**Kick-off: 10 Gb/s pluggable optical transceiver, SFP+ form, duplex LC**

Network operators want a module that links switches and servers over 10 km of single-mode fibre at 1310 nm. Technicians swap it live from the aisle. We plan 300,000 a year.

**Fit (SFF-8432), mm**
- Section in the cage 13.55 x 8.55; cage opening 14 x 8.95, lowest 8.80. 47.5 from stop to rear.
- Underside open for the host connector over the last 10.4, 11.9 wide.
- Card edge for 20 contacts: 9.2 x 1.0, underside 2.25 above the module's underside, ending 3.2 inside the rear.
- The cage's sprung tongue catches a post 2.6 wide and at most 0.65 high, its shoulder 45 from the rear.
- Two LC ports (IEC 61754-20), 4.69 square, 6.25 apart. Each plug pushes with 6 N.

**Use**
- In front of the cage, with the release at rest: at most 12 long, 14 wide and 14 high, because neighbours sit close.
- Release by one finger, without tools, under 10 N; the module is then drawn out by hand.
- Stays latched under a 90 N pull. Insertion 18 N at most, extraction 12.5 N.
- Mass 25 g at most.

**Electrical and environment**
- 3.3 V, 1 W at most.
- Case 0 to 70 °C; no fan of its own, only host air over the cage.
- The gap between module and cage must be closed against radio emissions.

**Cost**
- Mechanical parts, without optics, chips and board: 3 US dollars a set at most.

**Means**
We run board assembly, fibre-optic alignment, laser welding and test. Our usual suppliers cover machining, plastic and metal injection moulding, pressure casting, stamping, deep drawing, springs and wire, extrusion, plating, die-cutting, laminates and packaged optics.

**Design reasoning**

### What the brief fixes, and what pulls on it

The cage, host connector and LC plugs fix most outside faces. What remains open is how to build the case, how to release the latch and how to move the heat.

Four loads matter: 90 N rearward on the post when someone pulls a cable, 6 N from each plug, 12.5 N on the handle, and the cage pressing on whatever closes the gap. I measure x rearward from the cage stop and z up from the underside.

### One casting and a folded shell

Two cast half-shells would give a stiff box, but need a second casting with its tool, and leave a seam along the whole module. A milled aluminium case saves mass, but deep square ports and a latch pocket mean long machining at 300,000 a year, against a 3 dollar set.

I choose one zinc die casting, open underneath, inside a sleeve of 0.2 mm stainless strip. Zinc is heavy, but the module comes to 18 g and 25 g is allowed. It fills 0.6 mm walls and takes small staked details. The casting is nickel plated.

Slides form the ports, hooks and flank windows. The ports get only 0.15° of draft, so they run from 4.72 mm at the mouth to 4.66 mm at the end.

The shell is pierced and formed in a progressive die, folded round a mandrel and laser welded. Four ribs on the casting stand 0.04 mm into its inner faces, so metal touches metal along both flanks. Two tabs are then bent into tapered windows and wedge there. The shell's floor ends in a 45° lip that rides over the cage's tongue.

### A post that draws itself in

One way to release is a slide that pushes the cage's tongue off a fixed post. The post is then very strong, but the slide needs a guideway beside it, under ports only 1.5 mm above the underside, and it bends the host's tongue at every removal. I make the post retract instead.

The post is the tail of a zinc rocker on two 1.35 mm pivots, which lie in hooks under the casting. The hooks' rear faces are also the module's stop. The pivot axis lies 0.33 mm below the middle of the post's face, so a cable pull turns the post outward, into the tongue.

The post stands 0.50 mm proud. At the full 0.65 mm any part above nominal would make it too high. Measured at the post, I allow the casting 0.05, the shell 0.05, the rocker 0.03 and the bail 0.02 mm, 0.15 mm together.

At 90 N each pivot carries 45 N, 0.55 mm from the hub: 45 × 0.55 / 0.242 mm³ = 102 MPa, against about 220 MPa yield. The tail is worse, at an estimated 170 MPa with the tallest post, still to be tested.

A small coil spring, 1.5 mm across, holds the post out with about 0.6 N.

### A handle that is also the key

A push button releases the latch but gives nothing to pull. A wire bail does both. Legs beside this nose would make it 13.55 + 1.6 = 15.15 mm wide, over the 14 mm limit. Paring the nose down to suit would nearly halve the 1.3 mm of wall outside the ports. So the legs run in front of the nose face, outside the ports, and the bail is 13.6 mm wide.

Its bottom run turns between lugs and has a crank with 1.35 mm throw in the middle. Swung through 95°, the crank presses the rocker's front down and tilts it 15°. The post then lies 0.51 mm inside the underside. The crank stops about 10° short of dead centre, so the spring cannot throw the bail onward. The plugs stand in the grip's path, so the fibres come out first.

The spring reaches 1.4 N, which is about 1.6 N on the crank and 1.6 × 1.35 / 9.7 = 0.2 N at the grip. What the finger feels is therefore the detent: a nub on the nose that the grip rides over by about a third of a millimetre.

Open, the grip lies almost level with the axle, so a straight pull does not turn the bail. The legs pass 3.9 mm to one side of that pull: 6.25 N × 3.9 / 0.050 mm³ = 485 MPa in 0.8 mm spring wire. With the bends I estimate up to 660 MPa, against a yield of about 1,350.

The wire's ends meet inside an extruded acetal sleeve, blue for 1310 nm single-mode.

### Closing the gap to the cage

Fingers cut from the shell itself would save a part. The top ones must give 1.0 mm over 4.65 mm, and stress follows thickness: 1.5 × 200,000 × 0.2 × 1.0 / 4.65² is about 2,800 MPa, far past yield. In 0.05 mm hard strip it is about 690 MPa.

So the fingers are a separate collar, stamped from spring stainless: six on top, three on each side, four below. It is an open clip in a groove of the casting, and the shell covers its band and holds it shut. Two long springs cut from the shell's roof stand 0.6 mm proud and also touch the cage.

### Light, and the plugs' push

I buy sealed transmitter and receiver subassemblies for 1310 nm, each with a flex tail. Two 5.2 mm cans at 6.25 mm pitch take 11.45 mm, in a room about 11.6 mm wide at that height. Windows in the flanks keep the wall away where the cans come nearest.

The plugs' 6 N must not reach the solder. Each flange sits against a square seat, and a moulded glass-filled PBT fork is wedged between the flanges and two cast cradles. Four ribs on it crush by 0.04 mm and take up tolerance. The shell's floor keeps the fork in.

### Heat out through the roof

The load is 0.5 W in the laser driver, 0.2 W in the amplifier and 0.1 W in each optic, 0.9 W in all. Both chips sit under a cast pedestal with a silicone pad 1.0 mm thick, squeezed to 0.8. Over the driver that costs 0.5 × 0.0008 / (3 × 9e-6) = 15 K. Conductive gel joins the cans to the roof.

The board is 1.0 mm FR4. Two cast pins locate it and one M1.6 thread-forming screw holds it. The polyester label lies in a recess, with its face 0.25 mm below the shell's top.

### Order of assembly

1. Slide the grip on the bail's long end, spring in the short end, and lay the bail between its lugs.
2. Solder the optics' tails to the populated board and stick the pad on its pedestal.
3. Lower the optics into the upturned casting and slide them forward; lay the board on its pins and drive the screw.
4. Press in the fork and dispense the gel.
5. Hold the spring down with a thin blade and hook in the rocker. Upset the lugs' tips under the axle and stake barbs ahead of the pivots.
6. Spring on the collar, push the shell on from the rear and set its tabs.
7. Calibrate, then label.

### Check against the brief

- **Section, length, connector opening, card edge:** met, at 13.55 x 8.55 and 47.5 mm, open over 10.4 x 11.9, with a card edge 9.2 x 1.0, 2.25 up and 3.2 inside the rear. Its 20 contacts, staggered for live swapping, aren't in the model yet. Fingers and roof springs stand outside the section, to reach the cage, and the ribs press the shell's flanks out by up to 0.04 mm a side, to 13.63 in the cage's 14.
- **Post:** met as drawn, 0.50 mm proud at rest. With every part at its limit it stands 0.50 + 0.15 = 0.65 mm, the most allowed, so the suppliers must first confirm the four tolerances. The shortest post stands 0.35 mm proud. A pull takes up the pivots' play and leaves an estimated 0.38 mm, or 0.23 mm of the shortest post.
- **LC ports:** pitch met, 6.25. They are 4.66 to 4.72 mm square round the 4.69 asked, to be checked against the limits in IEC 61754-20.
- **Plugs' 6 N:** 6 / (2 × 0.3 × 2.2) = 4.5 MPa on the fork's ribs, low for PBT; their creep at 70 °C has to be worked out.
- **Room in front:** met, 10.2 long of 12, 13.6 wide of 14, 12.3 high of 14 with the bail shut.
- **Release without tools:** met by the geometry, which draws the post 0.51 mm inside, or 0.51 - 0.15 = 0.36 mm for the tallest. **Under 10 N:** to be tested, because the detent decides it.
- **90 N hold:** to be tested, also with the shortest post, which gives the tongue the least to hold; in strength the tail has the least margin.
- **Insertion 18 N, extraction 12.5 N:** to be tested with a host connector.
- **Mass:** met, 18 g of 25.
- **3.3 V, 1 W:** to be tested; the two chips and the optics take 0.9 W, which leaves 0.1 W for the rest of the board.
- **0 to 70 °C:** to be tested, with the driver at least 15 K above the case.
- **10 Gb/s over 10 km, and emissions:** to be tested.
- **3 dollars a set:** not costed; it needs quotes for 300,000 a year.

Weak spots still open:
- The rocker's pocket opens into the ports' floors, so dust can get in; only the optical cans are sealed. If a dust test fouls the fibre faces, the pocket needs a cover and the tail a new shape to make room for it.
- Pressed down hard on its open stop, the bail's crank begins to bend at an estimated 9 N, less than a finger may use. The wire must go to 0.9 mm, with lugs, grip bore and rocker to suit: 9 × (0.9 / 0.8)³ = 12.8 N.
- In the lowest cage, with a shell 0.05 mm high, the roof springs go just past yield. Their rise must come down to 0.55 mm: 1.5 × 200,000 × 0.2 × 0.35 / 6.7² = 468 MPa, against 515.

design.py (build123d, millimetres) builds the pieces and their assembly, and ends with product, the parts list, where each made piece names the folder of its shop programs. Its other words: bodies: what moves as one, the first standing still; joins: how the copies of a body hold; joints: a tree, each at 0 in the pose drawn; holds_by: the pair that keeps a setting, or hand, or load; flexible: thin and springy; stops: copies that meet at the end of a range; followers: pushed along until they touch; springs: their two ends; order: each copy with the way it comes from, and how far; show: about six seconds of the product at work; stands: false if it is held, hung or bolted down; mounted: what a wall, door or bench holds; set: formed after fitting; bends: pressed aside as the other moves; part_of: the larger machine; in_place: wound, tied or threaded where it sits; yearly: how many are made in a year; spec: the ratings, loads, sizes and flows of such a product; turn: leaves its place by turning; tools: tool points with their payload.

FILE: design.py
"""Pluggable optical transceiver, SFP+ form, with two LC ports.

x runs from the module's stop to its rear, z up from the underside of the shell."""

from math import pi, radians, sin, tan

from build123d import *


# SFP module, SFF-8432
WIDTH, HEIGHT, LENGTH = 13.55, 8.55, 47.5
OPEN_X, OPEN_W = LENGTH - 10.4, 11.9  # open underneath for the host's connector
POST_X, POST_L, POST_W, POST_H = 2.5, 2.65, 2.6, 0.5  # latch post, which may stand 0.65 proud: the rest is for tolerance
CAVITY_W = 6.6  # kept free for the cage's tongue
CARD_END, CARD_W, CARD_Z, CARD_T = LENGTH - 3.2, 9.2, 2.25, 1.0  # card edge

# Duplex LC ports, IEC 61754-20
PORT, PORT_Y, AXIS_Z = 4.69, 6.25 / 2, 3.9
CATCH_X, EAR_SLOT_W, LEVER_SLOT_W, LATCH_WINDOW_END = -5.7, 4.55, 2.6, -3.3
STUB_X, PORT_END, FERRULE_BORE = CATCH_X + 9.9, CATCH_X + 8.9, 1.25
CHANNEL_Z = (7.75, 6.85)  # the ceiling over the plug's latch beam, at the window and at the port's end

# EMI collar: a clip of thin hard strip. Its band, and the first of its fingers' length, lie under the shell
FOIL, FOIL_R, COLLAR_X, COLLAR_END, CLIP_Y, CLIP_H = 0.05, 0.3, 5.5, 6.9, 2.7, 0.8
FINGER_KNEE, FINGER_CREST, FINGER_TIP, FINGER_DROP = 3.4, 0.85, 0.1, 0.1
TOP_RISE, SIDE_RISE, FLOOR_RISE = 1.45, 1.15, 0.65
FINGER_SINK = (0.4, 0.3, 0.2)  # room in the body for the fingers to give, at top, sides and floor
TOP_FINGERS = [(0.1, 2.15), (2.6, 4.6), (4.85, 6.05)]  # from and to, each side of the middle
SIDE_FINGERS = [(0, 1.05), (1.7, 3.55)]
FLOOR_FINGERS = [(CAVITY_W / 2, 4.6), (4.85, 6.05)]

# Shell, of quarter-hard strip (yield 515 MPa)
SHEET, BEND_R, SLIT, SEAM, SEAM_Z = 0.2, 0.2, 0.25, 0.05, 7.9
SHELL_X, SLIT_END, V_TIP, V_END, RAIL_W = 3.6, 5.7, 14.1, 21.3, 0.85
STRIP_Y, STRIP_W, STRIP_HOLE = 3.35, 2.3, (6.05, 14.1)  # grounding springs
STRIP_ROOT, STRIP_KNEE, STRIP_CREST, STRIP_TIP = 13.9, 12.75, 7.2, 6.45
KNEE_RISE, STRIP_RISE, STRIP_TIP_RISE = 0.15, 0.6, 0.5
WINDOW_X, WINDOW_Z, TAB_Z, TAB_L = (21.5, 24.8), 3.95, 5.4, 1.35  # the window's metal is a tab, staked into the body
SIGHT_X, SIGHT_Z, RELIEF_Z = (35.9, 37.6), (1.85, 2.95), 0.5
LIP_W, LIP_H = 11.4, 1.7  # the floor's end rises at 45 degrees: it rides over the cage's tongue, and closes the room under the card

# Body
PLAY, GAP, WALL, CAST_R, DRAFT, SLIDE_DRAFT = 0.05, 0.1, 0.6, 0.3, 1, 0.15
BODY_Y, BODY_Z0, BODY_Z1 = WIDTH / 2 - SHEET - GAP, SHEET + PLAY, HEIGHT - SHEET
BODY_END, ROOF_Z, SKIRT_Z = 47.2, 7.2, 6.0
NOSE_X, NOSE_END, CHIN_X, CHIN_Z = -9.25, -0.35, -8.7, 2.6
SCOOP_X, SCOOP_Z, SCOOP_R, BROW = -8.6, 7.1, 1.1, (-7.55, 8.1)
RIDGE_X, RIDGE_Z, RIDGE_END = (-7.3, -6.4), 8.85, -6.2
NUB_W, NUB_H = 3.0, 0.25  # the bail's detent, which lifts the grip by 0.35
ARROW_X, ARROW_L, ARROW_W, ARROW_DEPTH = -1.45, 1.9, 1.5, 0.15
RECESS_W, RECESS_SHOULDER, RECESS_END, RECESS_R, RECESS_DEPTH = 11.0, 20.8, 46.2, 2.0, 0.25
LAND_MARGIN, LAND_H = 0.6, 0.1
RIB_X, RIBS_Z, RIB_W, BITE, WEDGE = (7.2, 35.5), (1.3, 6.3), 0.8, 0.04, 5  # ribs and tapered windows that the shell is tight on
BULKHEAD_END, CRADLE_X, CRADLE_T, CAN_WINDOW_H = 6.1, 8.1, 0.9, 2.8
SCREW_X, BOSS_D, PILOT_D, PILOT_DEPTH, PILOT_DRAFT = 33.0, 3.2, 1.48, 3.8, 0.5  # cored for a thread-forming M1.6
SEAT_X, SEAT_L, SEAT_W, PIN_X, PIN_Y, PIN_D = 28.5, 1.6, 0.8, 35.4, 5.6, 1.3  # the board's seats and pins

# Latch
HOOK_Y, HOOK_TIP, HOOK_Z, HOOK_HEEL, HOOK_R = 4.0, -1.75, -1.9, 0.8, 0.75
PIVOT_X, PIVOT_D, PIVOT_END, TILT = -1.4, 1.35, 4.9, 15
ARM_W, ARM_Z, HUB_X, NECK_X = 2.0, (-1.5, 0.05), (-3.0, -0.3), (-2.0, -0.6)
TAIL_X, TAIL_END, TAIL_W, TAIL_Z, POST_LAND, POST_TIP_W = 0.1, 3.0, 3.8, (0.05, 1.3), 0.7, 0.8
TAIL_END_Z, SPINE_W = 0.45, 1.2  # the tilted tail stays under the plugs, and its spine rises between them
TOE_W, NICHE_W, NICHE_DRAFT = 2.2, 2.9, 3  # the spring's seat, and its room between the barrels
POCKET_X, POCKET_W, POCKET_Z, PORCH_X, PORCH_Z = (-2.4, 5.4), 4.1, 2.7, -3.1, 0.9
SPRING_X, SPRING_Z, SPRING_D, SPRING_WIRE, SPRING_L, SPRING_FREE, SPRING_BORE = 4.4, 0.9, 1.5, 0.2, 5.3, 6.3, 1.8
LUG_Y, LUG_W, LUG_T, LUG_GAP, LUG_Z, LUG_LIP, STOP_T = 3.6, 1.6, 1.0, 0.9, -1.15, 0.25, 1.2
BARB_L, BARB_W, BARB_H = 0.6, 1.0, 0.5

# Bail, about its axle. The post is in from 45 degrees to the stop, which lies short of the crank's dead centre
WIRE, AXLE_X, SWING = 0.8, -6.6, 95
BAIL_Y, BAIL_FRONT, BAIL_KNEE, BAIL_R, KNEE_R = 6.4, -3.2, 9.3, 1.2, 2.0
GRIP_X, GRIP_Z, GRIP_D, GRIP_L = 0.7, 9.7, 1.6, 9.4
GRIP_BORE, WIRE_GAP, JOINT_Y = WIRE + PLAY, 0.2, 2.6  # the wire runs through the grip's middle, and its ends meet where a pull bends it least
THROW, CRANK_Y = 1.35, 2.0

# Label
LABEL_W, LABEL_TIP, LABEL_SHOULDER, LABEL_END, LABEL_R, LABEL_T = 8.5, 15.6, 19.6, 45.5, 1.0, 0.1

# Optics, whose barrels and flanges are insulated from their cans, and board
BARREL_D, BARREL_X, FLANGE_D, FLANGE_T, NECK_START, CAN_D, CAN_X, CAN_END = 2.9, 0.4, 4.0, 0.8, 8.4, 5.2, 9.5, 14.0
FLEX_W, FLEX_T, FLEX_R, FLEX_PEAK, FLEX_END, LAND_L, LAND_PITCH = 4.0, 0.1, 0.6, 3.5, 18.8, 1.4, 0.8
RETAINER_X, RETAINER_W, RETAINER_TOP, CRUSH_W = 7.0, 11.2, 5.8, 0.3
GATE_W, GATE_T = 1.2, 0.7  # the retainer's gate, whose vestige stands free under the roof
BOARD_X, BOARD_W, BOARD_R, TONGUE_X, BEVEL, SCREW_HOLE = 17.0, 11.4, 0.5, 37.5, 0.3, 1.8

# The heat's way to the body: a gap pad on the two fast chips, and gel on the cans
CHIP_X, CHIP_Y, CHIP_W, CHIP_H = 23.8, 2.85, 3.0, 0.9
PAD_L, PAD_W, PAD_T, PAD_SQUEEZE = 3.6, 9.4, 1.0, 0.2
GEL_X, GEL_Z = (10.0, 13.5), 5.4

SIDES = (1, -1)
CARD_TOP = CARD_Z + CARD_T
LABEL_Z = BODY_Z1 - RECESS_DEPTH + LAND_H
FLANGE_END = BULKHEAD_END + FLANGE_T
PEDESTAL_Z = CARD_TOP + CHIP_H + PAD_T - PAD_SQUEEZE
SPRING_TOP = SPRING_Z + SPRING_L
# The return spring takes up the latch's play: the pivots lie on the hooks' floors, and the axle against the nose
PIVOT_Z, AXLE_Z = BODY_Z0 - 2 * HOOK_R + PIVOT_D / 2, BODY_Z0 - WIRE / 2
STOP_X = AXLE_X + WIRE / 2 + THROW * sin(radians(SWING - 90))
BODY_MIDDLE = (BODY_Z0 + BODY_Z1) / 2
STRIP_LINE = [(STRIP_HOLE[1] + GAP, 0), (STRIP_ROOT, 0), (STRIP_KNEE, KNEE_RISE), (STRIP_CREST, STRIP_RISE), (STRIP_TIP, STRIP_TIP_RISE)]
LIP_LINE = [(OPEN_X - LIP_H - 3 * SHEET, 0), (OPEN_X - LIP_H - GAP, 0), (OPEN_X - GAP, LIP_H)]


def about(middle, size):
    return middle - size / 2, middle + size / 2


def side_plane(y):
    return Plane.XZ.offset(-y)


def outline(plane, *points):
    """A polygon on a plane."""
    with BuildSketch(plane) as sketch:
        Polygon(*points, align=None)
    return sketch.sketch


def panel(plane, u, v):
    """A rectangle on a plane, from and to along each of its axes."""
    with BuildSketch(plane) as sketch:
        with Locations((sum(u) / 2, sum(v) / 2)):
            Rectangle(abs(u[1] - u[0]), abs(v[1] - v[0]))
    return sketch.sketch


def pointed(z, tip, shoulder, end, width, radius):
    """The outline of the label and of its recess."""
    with BuildSketch(Plane.XY.offset(z)) as sketch:
        Polygon((tip, 0), (shoulder, -width / 2), (end, -width / 2), (end, width / 2), (shoulder, width / 2), align=None)
        *front, rear = sketch.vertices().group_by(Axis.X)
        fillet(rear, radius)
        fillet(front[0] + front[1], LABEL_R)
    return sketch.sketch


def port_room(y):
    """The room for one LC plug: its square, its ears' way under the shoulders, its latch beam's channel, and the bore for the barrel."""
    depth = PORT_END - NOSE_X
    mouth = PORT + depth * tan(radians(SLIDE_DRAFT))
    ceiling = AXIS_Z + PORT / 2 - 2 * CAST_R
    with BuildPart() as room:
        with BuildSketch(Plane.YZ.offset(NOSE_X)):
            with Locations((y, AXIS_Z)):
                RectangleRounded(mouth, mouth, CAST_R + 0.1)
        extrude(amount=depth, taper=SLIDE_DRAFT)
        ears = outline(side_plane(y), (NOSE_X, ceiling), (LATCH_WINDOW_END, ceiling), (LATCH_WINDOW_END, ROOF_Z), (CATCH_X, ROOF_Z), BROW, (NOSE_X, BROW[1]))
        extrude(ears, EAR_SLOT_W / 2, both=True)
        beam = outline(side_plane(y), (NOSE_X, ceiling), (PORT_END, ceiling), (PORT_END, CHANNEL_Z[1]), (LATCH_WINDOW_END, CHANNEL_Z[0]),
                       (CATCH_X, CHANNEL_Z[0]), (CATCH_X, RIDGE_Z), (NOSE_X, RIDGE_Z))
        extrude(beam, LEVER_SLOT_W / 2, both=True)
        with BuildSketch(Plane.YZ.offset(BULKHEAD_END + GAP)):
            with Locations((y, AXIS_Z)):
                Circle((BARREL_D + PLAY) / 2)
        extrude(amount=PORT_END - BULKHEAD_END - GAP, taper=-DRAFT)
    return room.part


def tray(start, end, top=ROOF_Z, wall=WALL):
    """A room in the body, open underneath."""
    with BuildPart() as room:
        extrude(panel(Plane.XY.offset(BODY_Z0), (start, end), about(0, 2 * (BODY_Y - wall))), top - BODY_Z0, taper=DRAFT)
        fillet(room.edges() - room.edges().group_by(Axis.Z)[0], CAST_R)
    return room.part


def side_windows(side):
    """Two windows in a flank of the body: one keeps the wall away from the can, and the shell's tab wedges in the other."""
    flank = Plane((0, side * BODY_Y, 0), (1, 0, 0), (0, -1, 0))
    tab = (WINDOW_X[0] + SLIT - BITE, WINDOW_X[1] - SLIT + BITE), (WINDOW_Z, TAB_Z + BITE)
    can = (CRADLE_X + CRADLE_T, CAN_END + WALL), about(AXIS_Z, CAN_WINDOW_H)
    with BuildPart() as windows:
        for x, z in tab, can:
            extrude(panel(flank, x, z), WALL + 2 * GAP, dir=(0, -side, 0), taper=WEDGE)
    return windows.part


def make_body(staked=True):
    seat = Plane.XY.offset(CARD_TOP)
    lean = (SKIRT_Z - BODY_Z0) * tan(radians(DRAFT))
    with BuildPart() as body:
        # The part inside the shell: waisted under the fingers, grooved for the collar's band, and cut back for the host's connector
        sections = [(NOSE_END, FINGER_TIP, (0, 0, 0), GAP), (FINGER_TIP, COLLAR_X, FINGER_SINK, GAP),
                    (COLLAR_X, COLLAR_END, (FOIL, FOIL, FOIL), FOIL_R), (COLLAR_END, BODY_END, (0, 0, 0), GAP)]
        for start, end, (top, flank, floor), radius in sections:
            with BuildSketch(Plane.YZ.offset(start)):
                with Locations((0, BODY_MIDDLE + (floor - top) / 2)):
                    RectangleRounded(2 * (BODY_Y - flank), BODY_Z1 - BODY_Z0 - top - floor, radius)
            extrude(amount=end - start)
        extrude(outline(Plane.XZ, (OPEN_X - lean, BODY_Z0), (BODY_END, BODY_Z0), (BODY_END, SKIRT_Z), (OPEN_X, SKIRT_Z)), WIDTH, both=True, mode=Mode.SUBTRACT)

        # Rooms for the retainer, the circuit and the host's connector, with two cradles and a wall over the board between them
        before, behind = about(SCREW_X, WALL)
        add([tray(BULKHEAD_END - lean, CRADLE_X + lean, wall=WALL + FOIL), tray(CRADLE_X + CRADLE_T, before), tray(behind, BODY_END - WALL),
             tray(*about(SCREW_X, BOSS_D), top=CARD_TOP + CAST_R)], mode=Mode.SUBTRACT)
        with BuildSketch(Plane.YZ.offset(CRADLE_X)):
            with Locations(*[(side * PORT_Y, AXIS_Z) for side in SIDES]):
                Circle((FLANGE_D + PLAY) / 2)
                Trapezoid(FLANGE_D + PLAY + 2 * AXIS_Z * tan(radians(DRAFT)), AXIS_Z, 90 - DRAFT, align=(Align.CENTER, Align.MAX))
        extrude(amount=CAN_X - CRADLE_X, mode=Mode.SUBTRACT)

        # A square seat for the optics' flanges, and pockets for the collar's ends
        extrude(panel(Plane.YZ.offset(BULKHEAD_END), about(0, 2 * BODY_Y - WALL), (AXIS_Z - BARREL_D / 2, ROOF_Z)), -WALL)
        for side in SIDES:
            extrude(panel(Plane.XY, (COLLAR_X, COLLAR_END), about(side * CLIP_Y, 2 * (FOIL_R + FOIL))), BODY_Z0 + CLIP_H + 2 * GAP, mode=Mode.SUBTRACT)

        # Boss, seats and pins for the board, and the pedestal over the chips
        with BuildSketch(seat):
            with Locations((SCREW_X, 0)):
                Circle(BOSS_D / 2)
            with Locations(*[(x, side * BOARD_W / 2) for x in (SEAT_X, PIN_X) for side in SIDES]):
                Rectangle(SEAT_L, SEAT_W)
        extrude(amount=ROOF_Z - CARD_TOP, taper=-DRAFT)
        with BuildSketch(Plane.XY.offset(CARD_Z)):
            with Locations(*[(PIN_X, side * PIN_Y) for side in SIDES]):
                Circle(PIN_D / 2)
        extrude(amount=ROOF_Z - CARD_Z, taper=-DRAFT)
        extrude(panel(Plane.XY.offset(PEDESTAL_Z), about(CHIP_X, PAD_L), about(0, PAD_W)), ROOF_Z - PEDESTAL_Z, taper=-DRAFT)
        fillet(body.edges(Select.LAST).group_by(Axis.Z)[-1], CAST_R)
        with BuildSketch(seat):
            with Locations((SCREW_X, 0)):
                Circle(PILOT_D / 2)
        extrude(amount=PILOT_DEPTH, taper=PILOT_DRAFT, mode=Mode.SUBTRACT)

        # Ribs that spring the shell's walls and close its seams, with a lead-in at the rear
        for side in SIDES:
            foot, crest = side * BODY_Y, side * (BODY_Y + GAP + BITE)
            for z in RIBS_Z:
                extrude(outline(Plane.XY.offset(z), (RIB_X[0], foot), (RIB_X[0], crest), (RIB_X[1] - RIB_W, crest), (RIB_X[1], foot)), RIB_W / 2, both=True)
            add(side_windows(side), mode=Mode.SUBTRACT)

        # Recess and land for the label
        extrude(pointed(BODY_Z1, V_TIP, RECESS_SHOULDER, RECESS_END, RECESS_W, RECESS_R), -RECESS_DEPTH, mode=Mode.SUBTRACT)
        extrude(pointed(LABEL_Z, LABEL_TIP - LAND_MARGIN, RECESS_SHOULDER, RECESS_END - LAND_MARGIN, RECESS_W - 2 * LAND_MARGIN, RECESS_R - LAND_MARGIN), -LAND_H)

        # Nose, with the ridge and nub that the grip rides over
        with BuildSketch(Plane.XZ):
            with BuildLine():
                Polyline(BROW, (RIDGE_X[0], RIDGE_Z), (RIDGE_X[1], RIDGE_Z), (RIDGE_END, HEIGHT), (NOSE_END, HEIGHT), (NOSE_END, BODY_Z0),
                         (CHIN_X, BODY_Z0), (NOSE_X, CHIN_Z), (NOSE_X, SCOOP_Z), (SCOOP_X, SCOOP_Z))
                RadiusArc((SCOOP_X, SCOOP_Z), BROW, -SCOOP_R)
            make_face()
        extrude(amount=WIDTH / 2, both=True)
        with BuildSketch(Plane.XZ):
            with Locations((RIDGE_X[0], RIDGE_Z)):
                Trapezoid(RIDGE_X[1] - RIDGE_X[0], NUB_H, 45, align=(Align.MIN, Align.MIN))
        extrude(amount=NUB_W / 2, both=True)

        # Ports, latch windows and arrows: light leaves the far port and enters the near one
        for side in SIDES:
            y = side * PORT_Y
            base, tip = about(ARROW_X, -side * ARROW_L)
            add(port_room(y), mode=Mode.SUBTRACT)
            extrude(panel(side_plane(y), (CATCH_X, LATCH_WINDOW_END), (ROOF_Z, HEIGHT)), EAR_SLOT_W / 2, both=True, mode=Mode.SUBTRACT)
            arrow = outline(Plane.XY.offset(HEIGHT), (tip, y), (base, y - ARROW_W / 2), (base, y + ARROW_W / 2))
            extrude(arrow, ARROW_DEPTH, both=True, mode=Mode.SUBTRACT)

        # Hooks for the rocker's pivots; their heels are the module's stop
        for side in SIDES:
            with BuildSketch(side_plane(side * (HOOK_Y + WIDTH / 2) / 2)):
                Polygon((HOOK_TIP, HOOK_Z), (-HOOK_HEEL, HOOK_Z), (0, HOOK_Z + HOOK_HEEL), (0, BODY_Z0), (HOOK_TIP, BODY_Z0), align=None)
                with Locations((PIVOT_X, BODY_Z0 - HOOK_R)):
                    Circle(HOOK_R, mode=Mode.SUBTRACT)
                    Rectangle(PIVOT_D, 2 * HOOK_R, align=(Align.MAX, Align.CENTER), mode=Mode.SUBTRACT)
            extrude(amount=(WIDTH / 2 - HOOK_Y) / 2, both=True)

        # Barbs, staked up ahead of the pivots, keep the rocker in its hooks
        face = PIVOT_X - HOOK_R
        for side in SIDES if staked else ():
            for x, height, mode in (face, -BARB_H, Mode.ADD), (face - BARB_L, BARB_H, Mode.SUBTRACT):
                wedge = outline(side_plane(side * (HOOK_Y + BARB_W / 2)), (x - BARB_L, BODY_Z0), (x, BODY_Z0), (x, BODY_Z0 + height))
                extrude(wedge, BARB_W / 2, both=True, mode=mode)

        # Lugs, whose tips are upset into lips under the bail's axle, and the two stops for its crank
        near, far = LUG_GAP / 2, LUG_GAP / 2 + LUG_T
        slope = (BODY_Z0 - near - LUG_LIP, BODY_Z0 - near - 2 * LUG_LIP)
        stock = LUG_LIP * (sum(slope) / 2 - LUG_Z) / LUG_T
        tip = [(near, slope[0]), (near - LUG_LIP, slope[1]), (near - LUG_LIP, LUG_Z), (far, LUG_Z)] if staked else [(near, LUG_Z - stock), (far, LUG_Z - stock)]
        lug = [(near, BODY_Z0), *tip, (far, BODY_Z0)]
        for side in SIDES:
            for way in SIDES:
                extrude(outline(side_plane(side * (LUG_Y + LUG_W / 2)), *[(AXLE_X + way * x, z) for x, z in lug]), LUG_W / 2, both=True)
            extrude(panel(Plane.XY.offset(BODY_Z0), (STOP_X, STOP_X + STOP_T), (side * (ARM_W / 2 + 2 * GAP), side * LUG_Y)), HOOK_Z - BODY_Z0)

        # Pocket for the rocker's tail, and bore for its spring
        extrude(panel(Plane.XY, (PORCH_X, POCKET_X[0]), about(0, POCKET_W)), PORCH_Z, mode=Mode.SUBTRACT)
        extrude(panel(Plane.XY, (POCKET_X[0], PORT_END), about(0, POCKET_W)), POCKET_Z, mode=Mode.SUBTRACT)
        extrude(panel(Plane.XY, (POST_X, POCKET_X[1]), about(0, NICHE_W)), POCKET_Z, taper=NICHE_DRAFT, mode=Mode.SUBTRACT)
        with BuildSketch(Plane.XY.offset(POCKET_Z - GAP)):
            with Locations((SPRING_X, 0)):
                Circle(SPRING_BORE / 2)
        extrude(amount=SPRING_TOP - POCKET_Z + GAP, taper=DRAFT, mode=Mode.SUBTRACT)
    return body.part


def leaf(plane, corners, radius, thickness):
    """The edge view of a bent tongue of sheet."""
    with BuildSketch(plane) as sketch:
        with BuildLine():
            FilletPolyline(*corners, radius=radius + thickness / 2)
        trace(line_width=thickness)
    return sketch.sketch


def finger_line(rise):
    """Corners of a finger's middle line: x, and how far it stands out."""
    return [(COLLAR_X, 0), (FINGER_KNEE, 0), (FINGER_CREST, rise), (FINGER_TIP, rise - FINGER_DROP)]


def both_sides(spans):
    """A row of fingers, mirrored about its middle."""
    return [(-b, b) for a, b in spans if not a] + [(side * a, side * b) for a, b in spans if a for side in SIDES]


def band_line():
    """Corners of the middle line of the collar's band, from one hooked end round to the other: y and z."""
    y, low, high = BODY_Y - FOIL / 2, BODY_Z0 + FOIL / 2, BODY_Z1 - FOIL / 2
    half = [(CLIP_Y, low + CLIP_H), (CLIP_Y, low), (y, low), (y, high)]
    return half + [(-y, z) for y, z in reversed(half)]

def make_collar():
    (y, low), (_, high) = band_line()[2:4]
    rows = [((0, 0, high), (0, -1, 0), TOP_RISE, TOP_FINGERS), ((0, 0, low), (0, 1, 0), FLOOR_RISE, FLOOR_FINGERS)]
    rows += [((0, side * y, BODY_MIDDLE), (0, 0, side), SIDE_RISE, SIDE_FINGERS) for side in SIDES]
    with BuildPart() as collar:
        extrude(leaf(Plane.YZ.offset(COLLAR_X), band_line(), FOIL_R, FOIL), COLLAR_END - COLLAR_X, dir=(1, 0, 0))
        for origin, normal, rise, spans in rows:
            for a, b in both_sides(spans):
                plane = Plane(origin, (1, 0, 0), normal).offset((a + b) / 2)
                extrude(leaf(plane, finger_line(rise), FOIL_R, FOIL), abs(b - a) / 2, both=True)
    return collar.part


def make_shell(tabs_set=True):
    half, mid, rail = WIDTH / 2, (WIDTH - SHEET) / 2, WIDTH / 2 - RAIL_W
    top, across = Plane.XY.offset(HEIGHT), Plane.YZ.offset(sum(WINDOW_X) / 2)
    root, knee = TAB_Z + BEND_R, TAB_Z - SHEET / 2
    reach = TAB_L + (1 - pi / 2) * (root - knee)
    with BuildPart() as shell:
        with BuildSketch(Plane.YZ.offset(SHELL_X)):
            with Locations((0, HEIGHT / 2)):
                RectangleRounded(WIDTH, HEIGHT, BEND_R + SHEET)
                RectangleRounded(WIDTH - 2 * SHEET, HEIGHT - 2 * SHEET, BEND_R, mode=Mode.SUBTRACT)
        extrude(amount=LENGTH - SHELL_X)
        extrude(panel(side_plane(-half), (SHELL_X, LENGTH), about(SEAM_Z, SEAM)), -SHEET, mode=Mode.SUBTRACT)

        # Slit in the roof, and openings for the label, the latch post and the host's connector
        extrude(panel(top, (SHELL_X, SLIT_END), about(0, SLIT)), -SHEET, mode=Mode.SUBTRACT)
        extrude(outline(top, (V_TIP, 0), (V_END, -rail), (LENGTH, -rail), (LENGTH, rail), (V_END, rail)), -SHEET, mode=Mode.SUBTRACT)
        extrude(panel(Plane.XY, (SHELL_X, POCKET_X[1]), about(0, NICHE_W)), SHEET, mode=Mode.SUBTRACT)
        extrude(panel(Plane.XY, (LIP_LINE[0][0], LENGTH), about(0, OPEN_W)), SHEET, mode=Mode.SUBTRACT)
        extrude(leaf(Plane.XZ, [(x, SHEET / 2 + up) for x, up in LIP_LINE], BEND_R, SHEET), LIP_W / 2, both=True)

        # Side windows and tabs
        extrude(panel(Plane.XZ, SIGHT_X, SIGHT_Z), half, both=True, mode=Mode.SUBTRACT)
        extrude(panel(Plane.XZ, WINDOW_X, (WINDOW_Z, root)), half, both=True, mode=Mode.SUBTRACT)
        for side in SIDES:
            # The low slot runs right through the bend
            extrude(panel(Plane.XY, SIGHT_X, (side * (half - BEND_R - SHEET), side * half)), RELIEF_Z, mode=Mode.SUBTRACT)
            if tabs_set:
                tab = leaf(across, [(side * mid, root + SHEET), (side * mid, knee), (side * (mid - reach), knee)], BEND_R, SHEET)
            else:
                tab = panel(across, about(side * mid, SHEET), (root - TAB_L, root))
            extrude(tab, (WINDOW_X[1] - WINDOW_X[0]) / 2 - SLIT, both=True)

        # Grounding springs
        for side in SIDES:
            y = side * STRIP_Y
            extrude(panel(top, STRIP_HOLE, about(y, STRIP_W + 2 * SLIT)), -SHEET, mode=Mode.SUBTRACT)
            extrude(leaf(side_plane(y), [(x, HEIGHT - SHEET / 2 + out) for x, out in STRIP_LINE], BEND_R, SHEET), STRIP_W / 2, both=True)
    return shell.part


def make_rocker():
    """The lever that draws the latch post in."""
    (low, high), (under, over) = ARM_Z, TAIL_Z
    (front, wall), paddle = about(AXLE_X, 2 * (THROW + WIRE / 2 + 2 * GAP)), AXLE_Z - WIRE / 2
    heel, land, tip = (HUB_X[1], PIVOT_Z - PIVOT_D / 2), POST_X + POST_LAND, POST_X + POST_L
    with BuildPart() as rocker:
        # Arm, with the paddle that the crank slides on
        extrude(outline(Plane.XZ, (front, low), (HUB_X[0], low), (HUB_X[0], high), (wall, high), (wall, paddle), (front, paddle)), ARM_W / 2, both=True)

        # Hub, pivots, tail with its spine, and the toe that the spring stands on
        hub = outline(Plane.XZ, (HUB_X[0], low), (PIVOT_X, low), heel, (HUB_X[1], AXLE_Z), (PIVOT_X, high), (HUB_X[0], high))
        extrude(hub, HOOK_Y - GAP, both=True)
        with Locations((PIVOT_X, 0, PIVOT_Z)):
            Cylinder(PIVOT_D / 2, 2 * PIVOT_END, rotation=(90, 0, 0))
        tail = outline(Plane.XZ, heel, (TAIL_X, under), (TAIL_END, under), (TAIL_END, TAIL_END_Z), (NECK_X[1], over), (NECK_X[0], high))
        extrude(tail, TAIL_W / 2, both=True)
        step = SPRING_X - SPRING_BORE / 2
        extrude(outline(Plane.XZ, (TAIL_X, under), (step, under), (step, over), (NECK_X[1], over)), SPINE_W / 2, both=True)
        toe = outline(Plane.XZ, (TAIL_END, under), (tip, under), (tip, SPRING_Z), (step, SPRING_Z), (step, TAIL_END_Z), (TAIL_END, TAIL_END_Z))
        extrude(toe, TOE_W / 2, both=True)

        # Latch post of SFF-8432: square in front, pointed and ramped behind
        half = [(POST_X, POST_W / 2), (land, POST_W / 2), (tip, POST_TIP_W / 2)]
        extrude(outline(Plane.XY.offset(under), *[(x, -y) for x, y in half], *reversed(half)), -POST_H - under)
        extrude(outline(Plane.XZ, (land, -POST_H), (tip, -POST_H), (tip, under)), POST_W, both=True, mode=Mode.SUBTRACT)
    return rocker.part


def bail_corners():
    """Corners of the wire's middle line about its axle, end to end, each with its bend radius."""
    half = [((GRIP_X, BAIL_Y, GRIP_Z), BAIL_R), ((BAIL_FRONT, BAIL_Y, BAIL_KNEE), KNEE_R), ((BAIL_FRONT, BAIL_Y, 0), BAIL_R),
            ((0, BAIL_Y, 0), BAIL_R), ((0, CRANK_Y + THROW, 0), BAIL_R), ((-THROW, CRANK_Y, 0), BAIL_R)]
    last, first = (((GRIP_X, y, GRIP_Z), 0) for y in about(JOINT_Y, WIRE_GAP))
    return [first, *half, *[((x, -y, z), radius) for (x, y, z), radius in reversed(half)], last]


def make_bail():
    corners, radii = zip(*bail_corners())
    with BuildPart() as bail:
        with BuildLine() as path:
            FilletPolyline(*corners, radius=radii[1:-1])
        with BuildSketch(Plane(corners[0], z_dir=(0, 1, 0))):
            Circle(WIRE / 2)
        sweep(path=path.wire())
    return bail.part


def make_grip():
    """A sleeve that joins the wire's ends, captive between its bends."""
    with BuildPart() as grip:
        with BuildSketch(Plane.XZ):
            Circle(GRIP_D / 2)
            Circle(GRIP_BORE / 2, mode=Mode.SUBTRACT)
        extrude(amount=GRIP_L / 2, both=True)
    return grip.part


def make_label():
    with BuildPart() as label:
        extrude(pointed(0, LABEL_TIP, LABEL_SHOULDER, LABEL_END, LABEL_W, LABEL_R), LABEL_T)
    return label.part


def make_retainer():
    """A double fork, wedged in against the cradles. Its four ribs crush on the optics' flanges and hold them on their seat."""
    back = [(CRADLE_X + (SKIRT_Z - z) * tan(radians(DRAFT)), z) for z in (SHEET, RETAINER_TOP)]
    crest, reach = FLANGE_END - BITE, (BARREL_D + GAP + CRUSH_W) / 2
    with BuildPart() as retainer:
        extrude(outline(Plane.XZ, (RETAINER_X, SHEET), *back, (RETAINER_X, RETAINER_TOP)), RETAINER_W / 2, both=True)
        with BuildSketch(Plane.YZ.offset(RETAINER_X)):
            with Locations(*[(side * PORT_Y, RETAINER_TOP) for side in SIDES]):
                SlotCenterToCenter(2 * (RETAINER_TOP - AXIS_Z), BARREL_D + GAP, rotation=90)
        extrude(amount=NECK_START - RETAINER_X, mode=Mode.SUBTRACT)
        chamfer(retainer.edges().filter_by(Axis.Y).group_by(Axis.Z)[-1], 2 * GAP)
        # A square land for the gate on the middle prong
        extrude(panel(Plane.YZ.offset(RETAINER_X), about(0, GATE_W), (AXIS_Z, RETAINER_TOP)), GATE_T)
        low, high = about(AXIS_Z, FLANGE_D / 2)
        for y in (side * PORT_Y + way * reach for side in SIDES for way in SIDES):
            extrude(outline(side_plane(y), (RETAINER_X, low), (RETAINER_X, high + WALL), (crest, high), (crest, low)), CRUSH_W / 2, both=True)
    return retainer.part


def make_board(bevelled=True):
    """The bare board, from its front edge and underside."""
    with BuildPart() as board:
        with BuildSketch() as sketch:
            add(panel(Plane.XY, (0, TONGUE_X - BOARD_X), about(0, BOARD_W)))
            add(panel(Plane.XY, (0, CARD_END - BOARD_X), about(0, CARD_W)))
            fillet(sketch.vertices().group_by(Axis.X)[1], BOARD_R)
            with Locations((SCREW_X - BOARD_X, 0)):
                Circle(SCREW_HOLE / 2, mode=Mode.SUBTRACT)
            with Locations(*[(PIN_X - BOARD_X, side * PIN_Y) for side in SIDES]):
                Circle((PIN_D + GAP) / 2, mode=Mode.SUBTRACT)
        extrude(amount=CARD_T)
        if bevelled:
            chamfer(board.edges().filter_by(Axis.Y).group_by(Axis.X)[-1], BEVEL)
    return board.part


def make_optic():
    """A bought LC subassembly about its optical axis."""
    steps = [(BARREL_X, BULKHEAD_END, BARREL_D), (BULKHEAD_END, FLANGE_END, FLANGE_D), (FLANGE_END, NECK_START, BARREL_D), (NECK_START, CAN_X, FLANGE_D), (CAN_X, CAN_END, CAN_D)]
    with BuildPart() as optic:
        with BuildSketch() as sketch:
            for start, stop, d in steps:
                add(panel(Plane.XY, (start, stop), (0, d / 2)))
            add(panel(Plane.XY, (BARREL_X, STUB_X), (0, FERRULE_BORE / 2)), mode=Mode.SUBTRACT)
            chamfer(sketch.vertices().group_by(Axis.X)[0], 2 * GAP)
        revolve(axis=Axis.X)
    return optic.part


def make_flex():
    """The flex tail that an optic is sold with: it lies on the can's header, and loops down to the board."""
    x, lap = CAN_END + FLEX_T / 2, CARD_TOP + FLEX_T / 2 - AXIS_Z
    with BuildPart() as flex:
        extrude(leaf(Plane.XZ, [(x, -FLEX_W / 2), (x, FLEX_PEAK), (BOARD_X - FLEX_R, lap), (FLEX_END, lap)], FLEX_R, FLEX_T), FLEX_W / 2, both=True)
    return flex.part


def make_chip():
    """A QFN package."""
    with BuildPart() as chip:
        Box(CHIP_W, CHIP_W, CHIP_H, align=(Align.CENTER, Align.CENTER, Align.MIN))
    return chip.part


def make_pad():
    """The gap pad, of filled silicone (3 W/m K), at its free thickness."""
    with BuildPart() as pad:
        with BuildSketch():
            RectangleRounded(PAD_L, PAD_W, BOARD_R)
        extrude(amount=-PAD_T)
    return pad.part


def make_gel():
    """The gel as it sets between the cans and the roof."""
    with BuildPart() as gel:
        with BuildSketch(Plane.YZ.offset(GEL_X[0])):
            add(panel(Plane.XY, about(0, PAD_W), (GEL_Z, ROOF_Z)))
            with Locations(*[(side * PORT_Y, AXIS_Z) for side in SIDES]):
                Circle(CAN_D / 2, mode=Mode.SUBTRACT)
        extrude(amount=GEL_X[1] - GEL_X[0])
    return gel.part


def make_spring():
    """The coil that brings the latch post out."""
    with BuildPart() as spring:
        with BuildSketch():
            Circle(SPRING_D / 2)
            Circle(SPRING_D / 2 - SPRING_WIRE, mode=Mode.SUBTRACT)
        extrude(amount=SPRING_L)
    return spring.part


def make_screw(d=1.6, length=4, head_d=3.0, head_h=1.3):
    """A pan-head thread-forming screw."""
    with BuildPart() as screw:
        Cylinder(head_d / 2, head_h, align=(Align.CENTER, Align.CENTER, Align.MIN))
        fillet(screw.edges().sort_by(Axis.Z)[-1], head_d / 6)
        Cylinder(d / 2, length, align=(Align.CENTER, Align.CENTER, Align.MAX))
    return screw.part


def at(x, y, z):
    """A point of the module, whose hooks touch the floor."""
    return [x, y, z - HOOK_Z]


if __name__ == "__main__":
    assembly = Compound(children=[
        Location(at(0, 0, 0)) * make_body(),  # Body-1
        Location(at(0, 0, 0)) * make_shell(),  # Shell-1
        Location(at(0, 0, 0)) * make_collar(),  # EMI spring collar-1
        Location(at(0, 0, LABEL_Z)) * make_label(),  # Label-1
        Location(at(AXLE_X, 0, AXLE_Z)) * make_bail(),  # Bail-1
        Location(at(AXLE_X + GRIP_X, 0, AXLE_Z + GRIP_Z)) * make_grip(),  # Grip-1
        Location(at(0, 0, 0)) * make_rocker(),  # Latch rocker-1
        Location(at(SPRING_X, 0, SPRING_Z)) * make_spring(),  # Return spring-1
        Location(at(BOARD_X, 0, CARD_Z)) * make_board(),  # Circuit board-1
        Location(at(CHIP_X, CHIP_Y, CARD_TOP)) * make_chip(),  # Laser driver-1
        Location(at(CHIP_X, -CHIP_Y, CARD_TOP)) * make_chip(),  # Limiting amplifier-1
        Location(at(CHIP_X, 0, PEDESTAL_Z)) * make_pad(),  # Gap pad-1
        Location(at(0, PORT_Y, AXIS_Z)) * make_optic(),  # TOSA-1
        Location(at(0, -PORT_Y, AXIS_Z)) * make_optic(),  # ROSA-1
        Location(at(0, PORT_Y, AXIS_Z)) * make_flex(),  # TOSA flex tail-1
        Location(at(0, -PORT_Y, AXIS_Z)) * make_flex(),  # ROSA flex tail-1
        Location(at(0, 0, 0)) * make_gel(),  # Thermal gel-1
        Location(at(0, 0, 0)) * make_retainer(),  # Optics retainer-1
        Location(at(SCREW_X, 0, CARD_Z), (180, 0, 0)) * make_screw(),  # Board screw-1
    ])

AXLE = {"at": at(AXLE_X, 0, AXLE_Z), "axis": [0, -1, 0]}
PIVOT = {"at": at(PIVOT_X, 0, PIVOT_Z), "axis": [0, -1, 0]}
TOSA = "LC transmitter subassembly with 25 ohm flex tail, 1310 nm laser with monitor diode, 10 Gb/s, 0.1 W"
ROSA = "LC receiver subassembly with 50 ohm flex tail, PIN photodiode with preamplifier, 10 Gb/s, 3.3 V 0.1 W"

product = {
    "name": "SFP+ optical transceiver, duplex LC",
    "yearly": 300000,
    "pieces": {
        "Body": {"folder": "body", "material": "zinc", "finish": "nickel", "set": True},
        "Shell": {"folder": "shell", "material": "stainless steel 304", "finish": "stainless steel", "set": True},
        "EMI spring collar": {"folder": "collar", "material": "stainless spring steel 301", "finish": "stainless steel", "flexible": True},
        "Label": {"folder": "label", "material": "PET", "finish": "white plastic"},
        "Bail": {"folder": "bail", "material": "stainless spring steel 301", "finish": "stainless steel"},
        # The grip is stiff, and gives way at the nub because the bail's legs spring
        "Grip": {"folder": "grip", "material": "acetal (POM)", "finish": "#0a52b4 plastic", "flexible": True},
        "Latch rocker": {"folder": "rocker", "material": "zinc", "finish": "nickel"},
        "Return spring": {"folder": "spring", "material": "stainless steel 304", "finish": "stainless steel"},
        "Circuit board": {"folder": "board", "material": "FR4", "finish": "green plastic"},
        "Optics retainer": {"folder": "retainer", "material": "PBT-GF30 V0", "finish": "black plastic"},
        "Gap pad": {"folder": "pad", "material": "silicone", "finish": "grey rubber"},
        "Thermal gel": {"bought": "thermally conductive silicone adhesive, 2 W/m K", "material": "silicone", "finish": "grey rubber"},
        "Laser driver": {"bought": "laser driver chip MAX3948, QFN 3 x 3, 0.5 W", "finish": "black plastic", "grams": 0.02},
        "Limiting amplifier": {"bought": "limiting amplifier chip ONET1191P, QFN 3 x 3, 0.2 W", "finish": "black plastic", "grams": 0.02},
        "TOSA": {"bought": TOSA, "material": "stainless steel 304", "finish": "stainless steel", "grams": 1.2},
        "ROSA": {"bought": ROSA, "material": "stainless steel 304", "finish": "stainless steel", "grams": 1.0},
        "TOSA flex tail": {"bought": TOSA, "finish": "#c8801e plastic", "grams": 0.01, "flexible": True},
        "ROSA flex tail": {"bought": ROSA, "finish": "#c8801e plastic", "grams": 0.01, "flexible": True},
        "Board screw": {"bought": "thread-forming screw for metal M1.6x4, pan head", "finish": "zinc steel",
                        "threads": [{"male": True, "d": 1.6, "pitch": -0.35, "from": [0, 0, 0], "to": [0, 0, -4]}]},
    },
    "bodies": {"module": ["Body-1"], "bail": ["Bail-1", "Grip-1"], "rocker": ["Latch rocker-1"]},
    "joins": [["Label-1", "Body-1", "glue"], ["Gap pad-1", "Body-1", "glue"], ["Thermal gel-1", "Body-1", "glue"], ["Shell-1", "Body-1", "stake"],
              *[[part, "Circuit board-1", "solder"] for part in ("TOSA flex tail-1", "ROSA flex tail-1", "Laser driver-1", "Limiting amplifier-1")]],
    "joints": [
        {"name": "bail", "type": "hinge", "on": "module", "moves": "bail", **AXLE, "range": [0, SWING], "holds_by": ["Grip-1", "Body-1"]},
        {"name": "latch", "type": "hinge", "on": "module", "moves": "rocker", **PIVOT, "range": [0, TILT]},
    ],
    "followers": [{"joint": "latch", "between": ["Latch rocker-1", "Bail-1"], "toward": -1}],
    "stops": [{"joint": "bail", "at": angle, "between": ["Bail-1", "Body-1"]} for angle in (0, SWING)],
    "bends": [["Grip-1", "Body-1"]],
    "springs": [{"copy": "Return spring-1", "from": ["module", at(SPRING_X, 0, SPRING_TOP)], "to": ["rocker", at(SPRING_X, 0, SPRING_Z)]}],
    "order": [
        {"put": ["Body-1"]},
        # The grip slides onto the wire's long end, and the short end is sprung into it
        {"group": "handle", "steps": [{"put": ["Grip-1"]}, {"put": ["Bail-1"], "in_place": "opened"}]},
        {"put": ["@handle"], "turn": {**AXLE, "angle": 60}, "path": [[0, 0, -12]]},
        # The tails are soldered to the board beforehand; it hangs on them, tilted up, while the optics slide home
        {"put": ["TOSA-1", "TOSA flex tail-1"], "path": [[6, 0, 0], [0, 0, -12]]},
        {"put": ["ROSA-1", "ROSA flex tail-1"], "path": [[6, 0, 0], [0, 0, -12]]},
        {"put": ["Gap pad-1"], "from": [0, 0, -1], "travel": 10},
        {"group": "engine", "steps": [{"put": ["Circuit board-1"]}, {"put": ["Laser driver-1", "Limiting amplifier-1"], "from": [0, 0, 1], "travel": 10}]},
        {"put": ["@engine"], "from": [0, 0, -1], "travel": 10},
        {"put": ["Board screw-1"], "from": [0, 0, -1], "travel": 10},
        {"put": ["Optics retainer-1"], "from": [0, 0, -1], "travel": 10},
        {"put": ["Thermal gel-1"], "in_place": "poured"},
        # A thin blade holds the spring down in its bore while the rocker is hooked in; then lugs and barbs are staked
        {"put": ["Return spring-1"], "from": [0, 0, -1], "travel": 10},
        {"put": ["Latch rocker-1"], "path": [[-1.1, 0, 0], [0, 0, -8]]},
        # The collar is sprung round the body and hooks into it; the shell then holds it shut
        {"put": ["EMI spring collar-1"], "in_place": "opened"},
        {"put": ["Shell-1"], "from": [1, 0, 0], "travel": 50},
        {"put": ["Label-1"], "from": [0, 0, 1], "travel": 5},
    ],
    "show": [{"move": {"bail": SWING}, "seconds": 3}, {"move": {"bail": 0}, "seconds": 3}],
    "stands": False,
    "mounted": ["Shell-1"],
    "part_of": "network switch",
    "spec": {
        "mates": [["Shell-1", "SFP module"], ["Body-1", "LC adapter"]],
        "swap": {"pull": [-1, 0, 0], "grip": "Grip-1", "release": "bail", "tools": False},
        "work": [{"drive": "bail", "by": "finger", "out": "latch", "travel": 14}],
        # The cage's hold on the post, the plugs' springs, and the pull that draws the module; that one acts along the open bail
        "loads": [{"on": "Latch rocker-1", "newtons": 90, "way": [1, 0, 0], "at": at(POST_X, 0, -POST_H / 2)},
                  *[{"on": optic, "newtons": 6, "way": [1, 0, 0]} for optic in ("TOSA-1", "ROSA-1")],
                  {"on": "Grip-1", "newtons": 12.5, "way": [0, 0, 1]}],
        "volts": 3.3, "watts": 1, "grams": 18,
    },
}
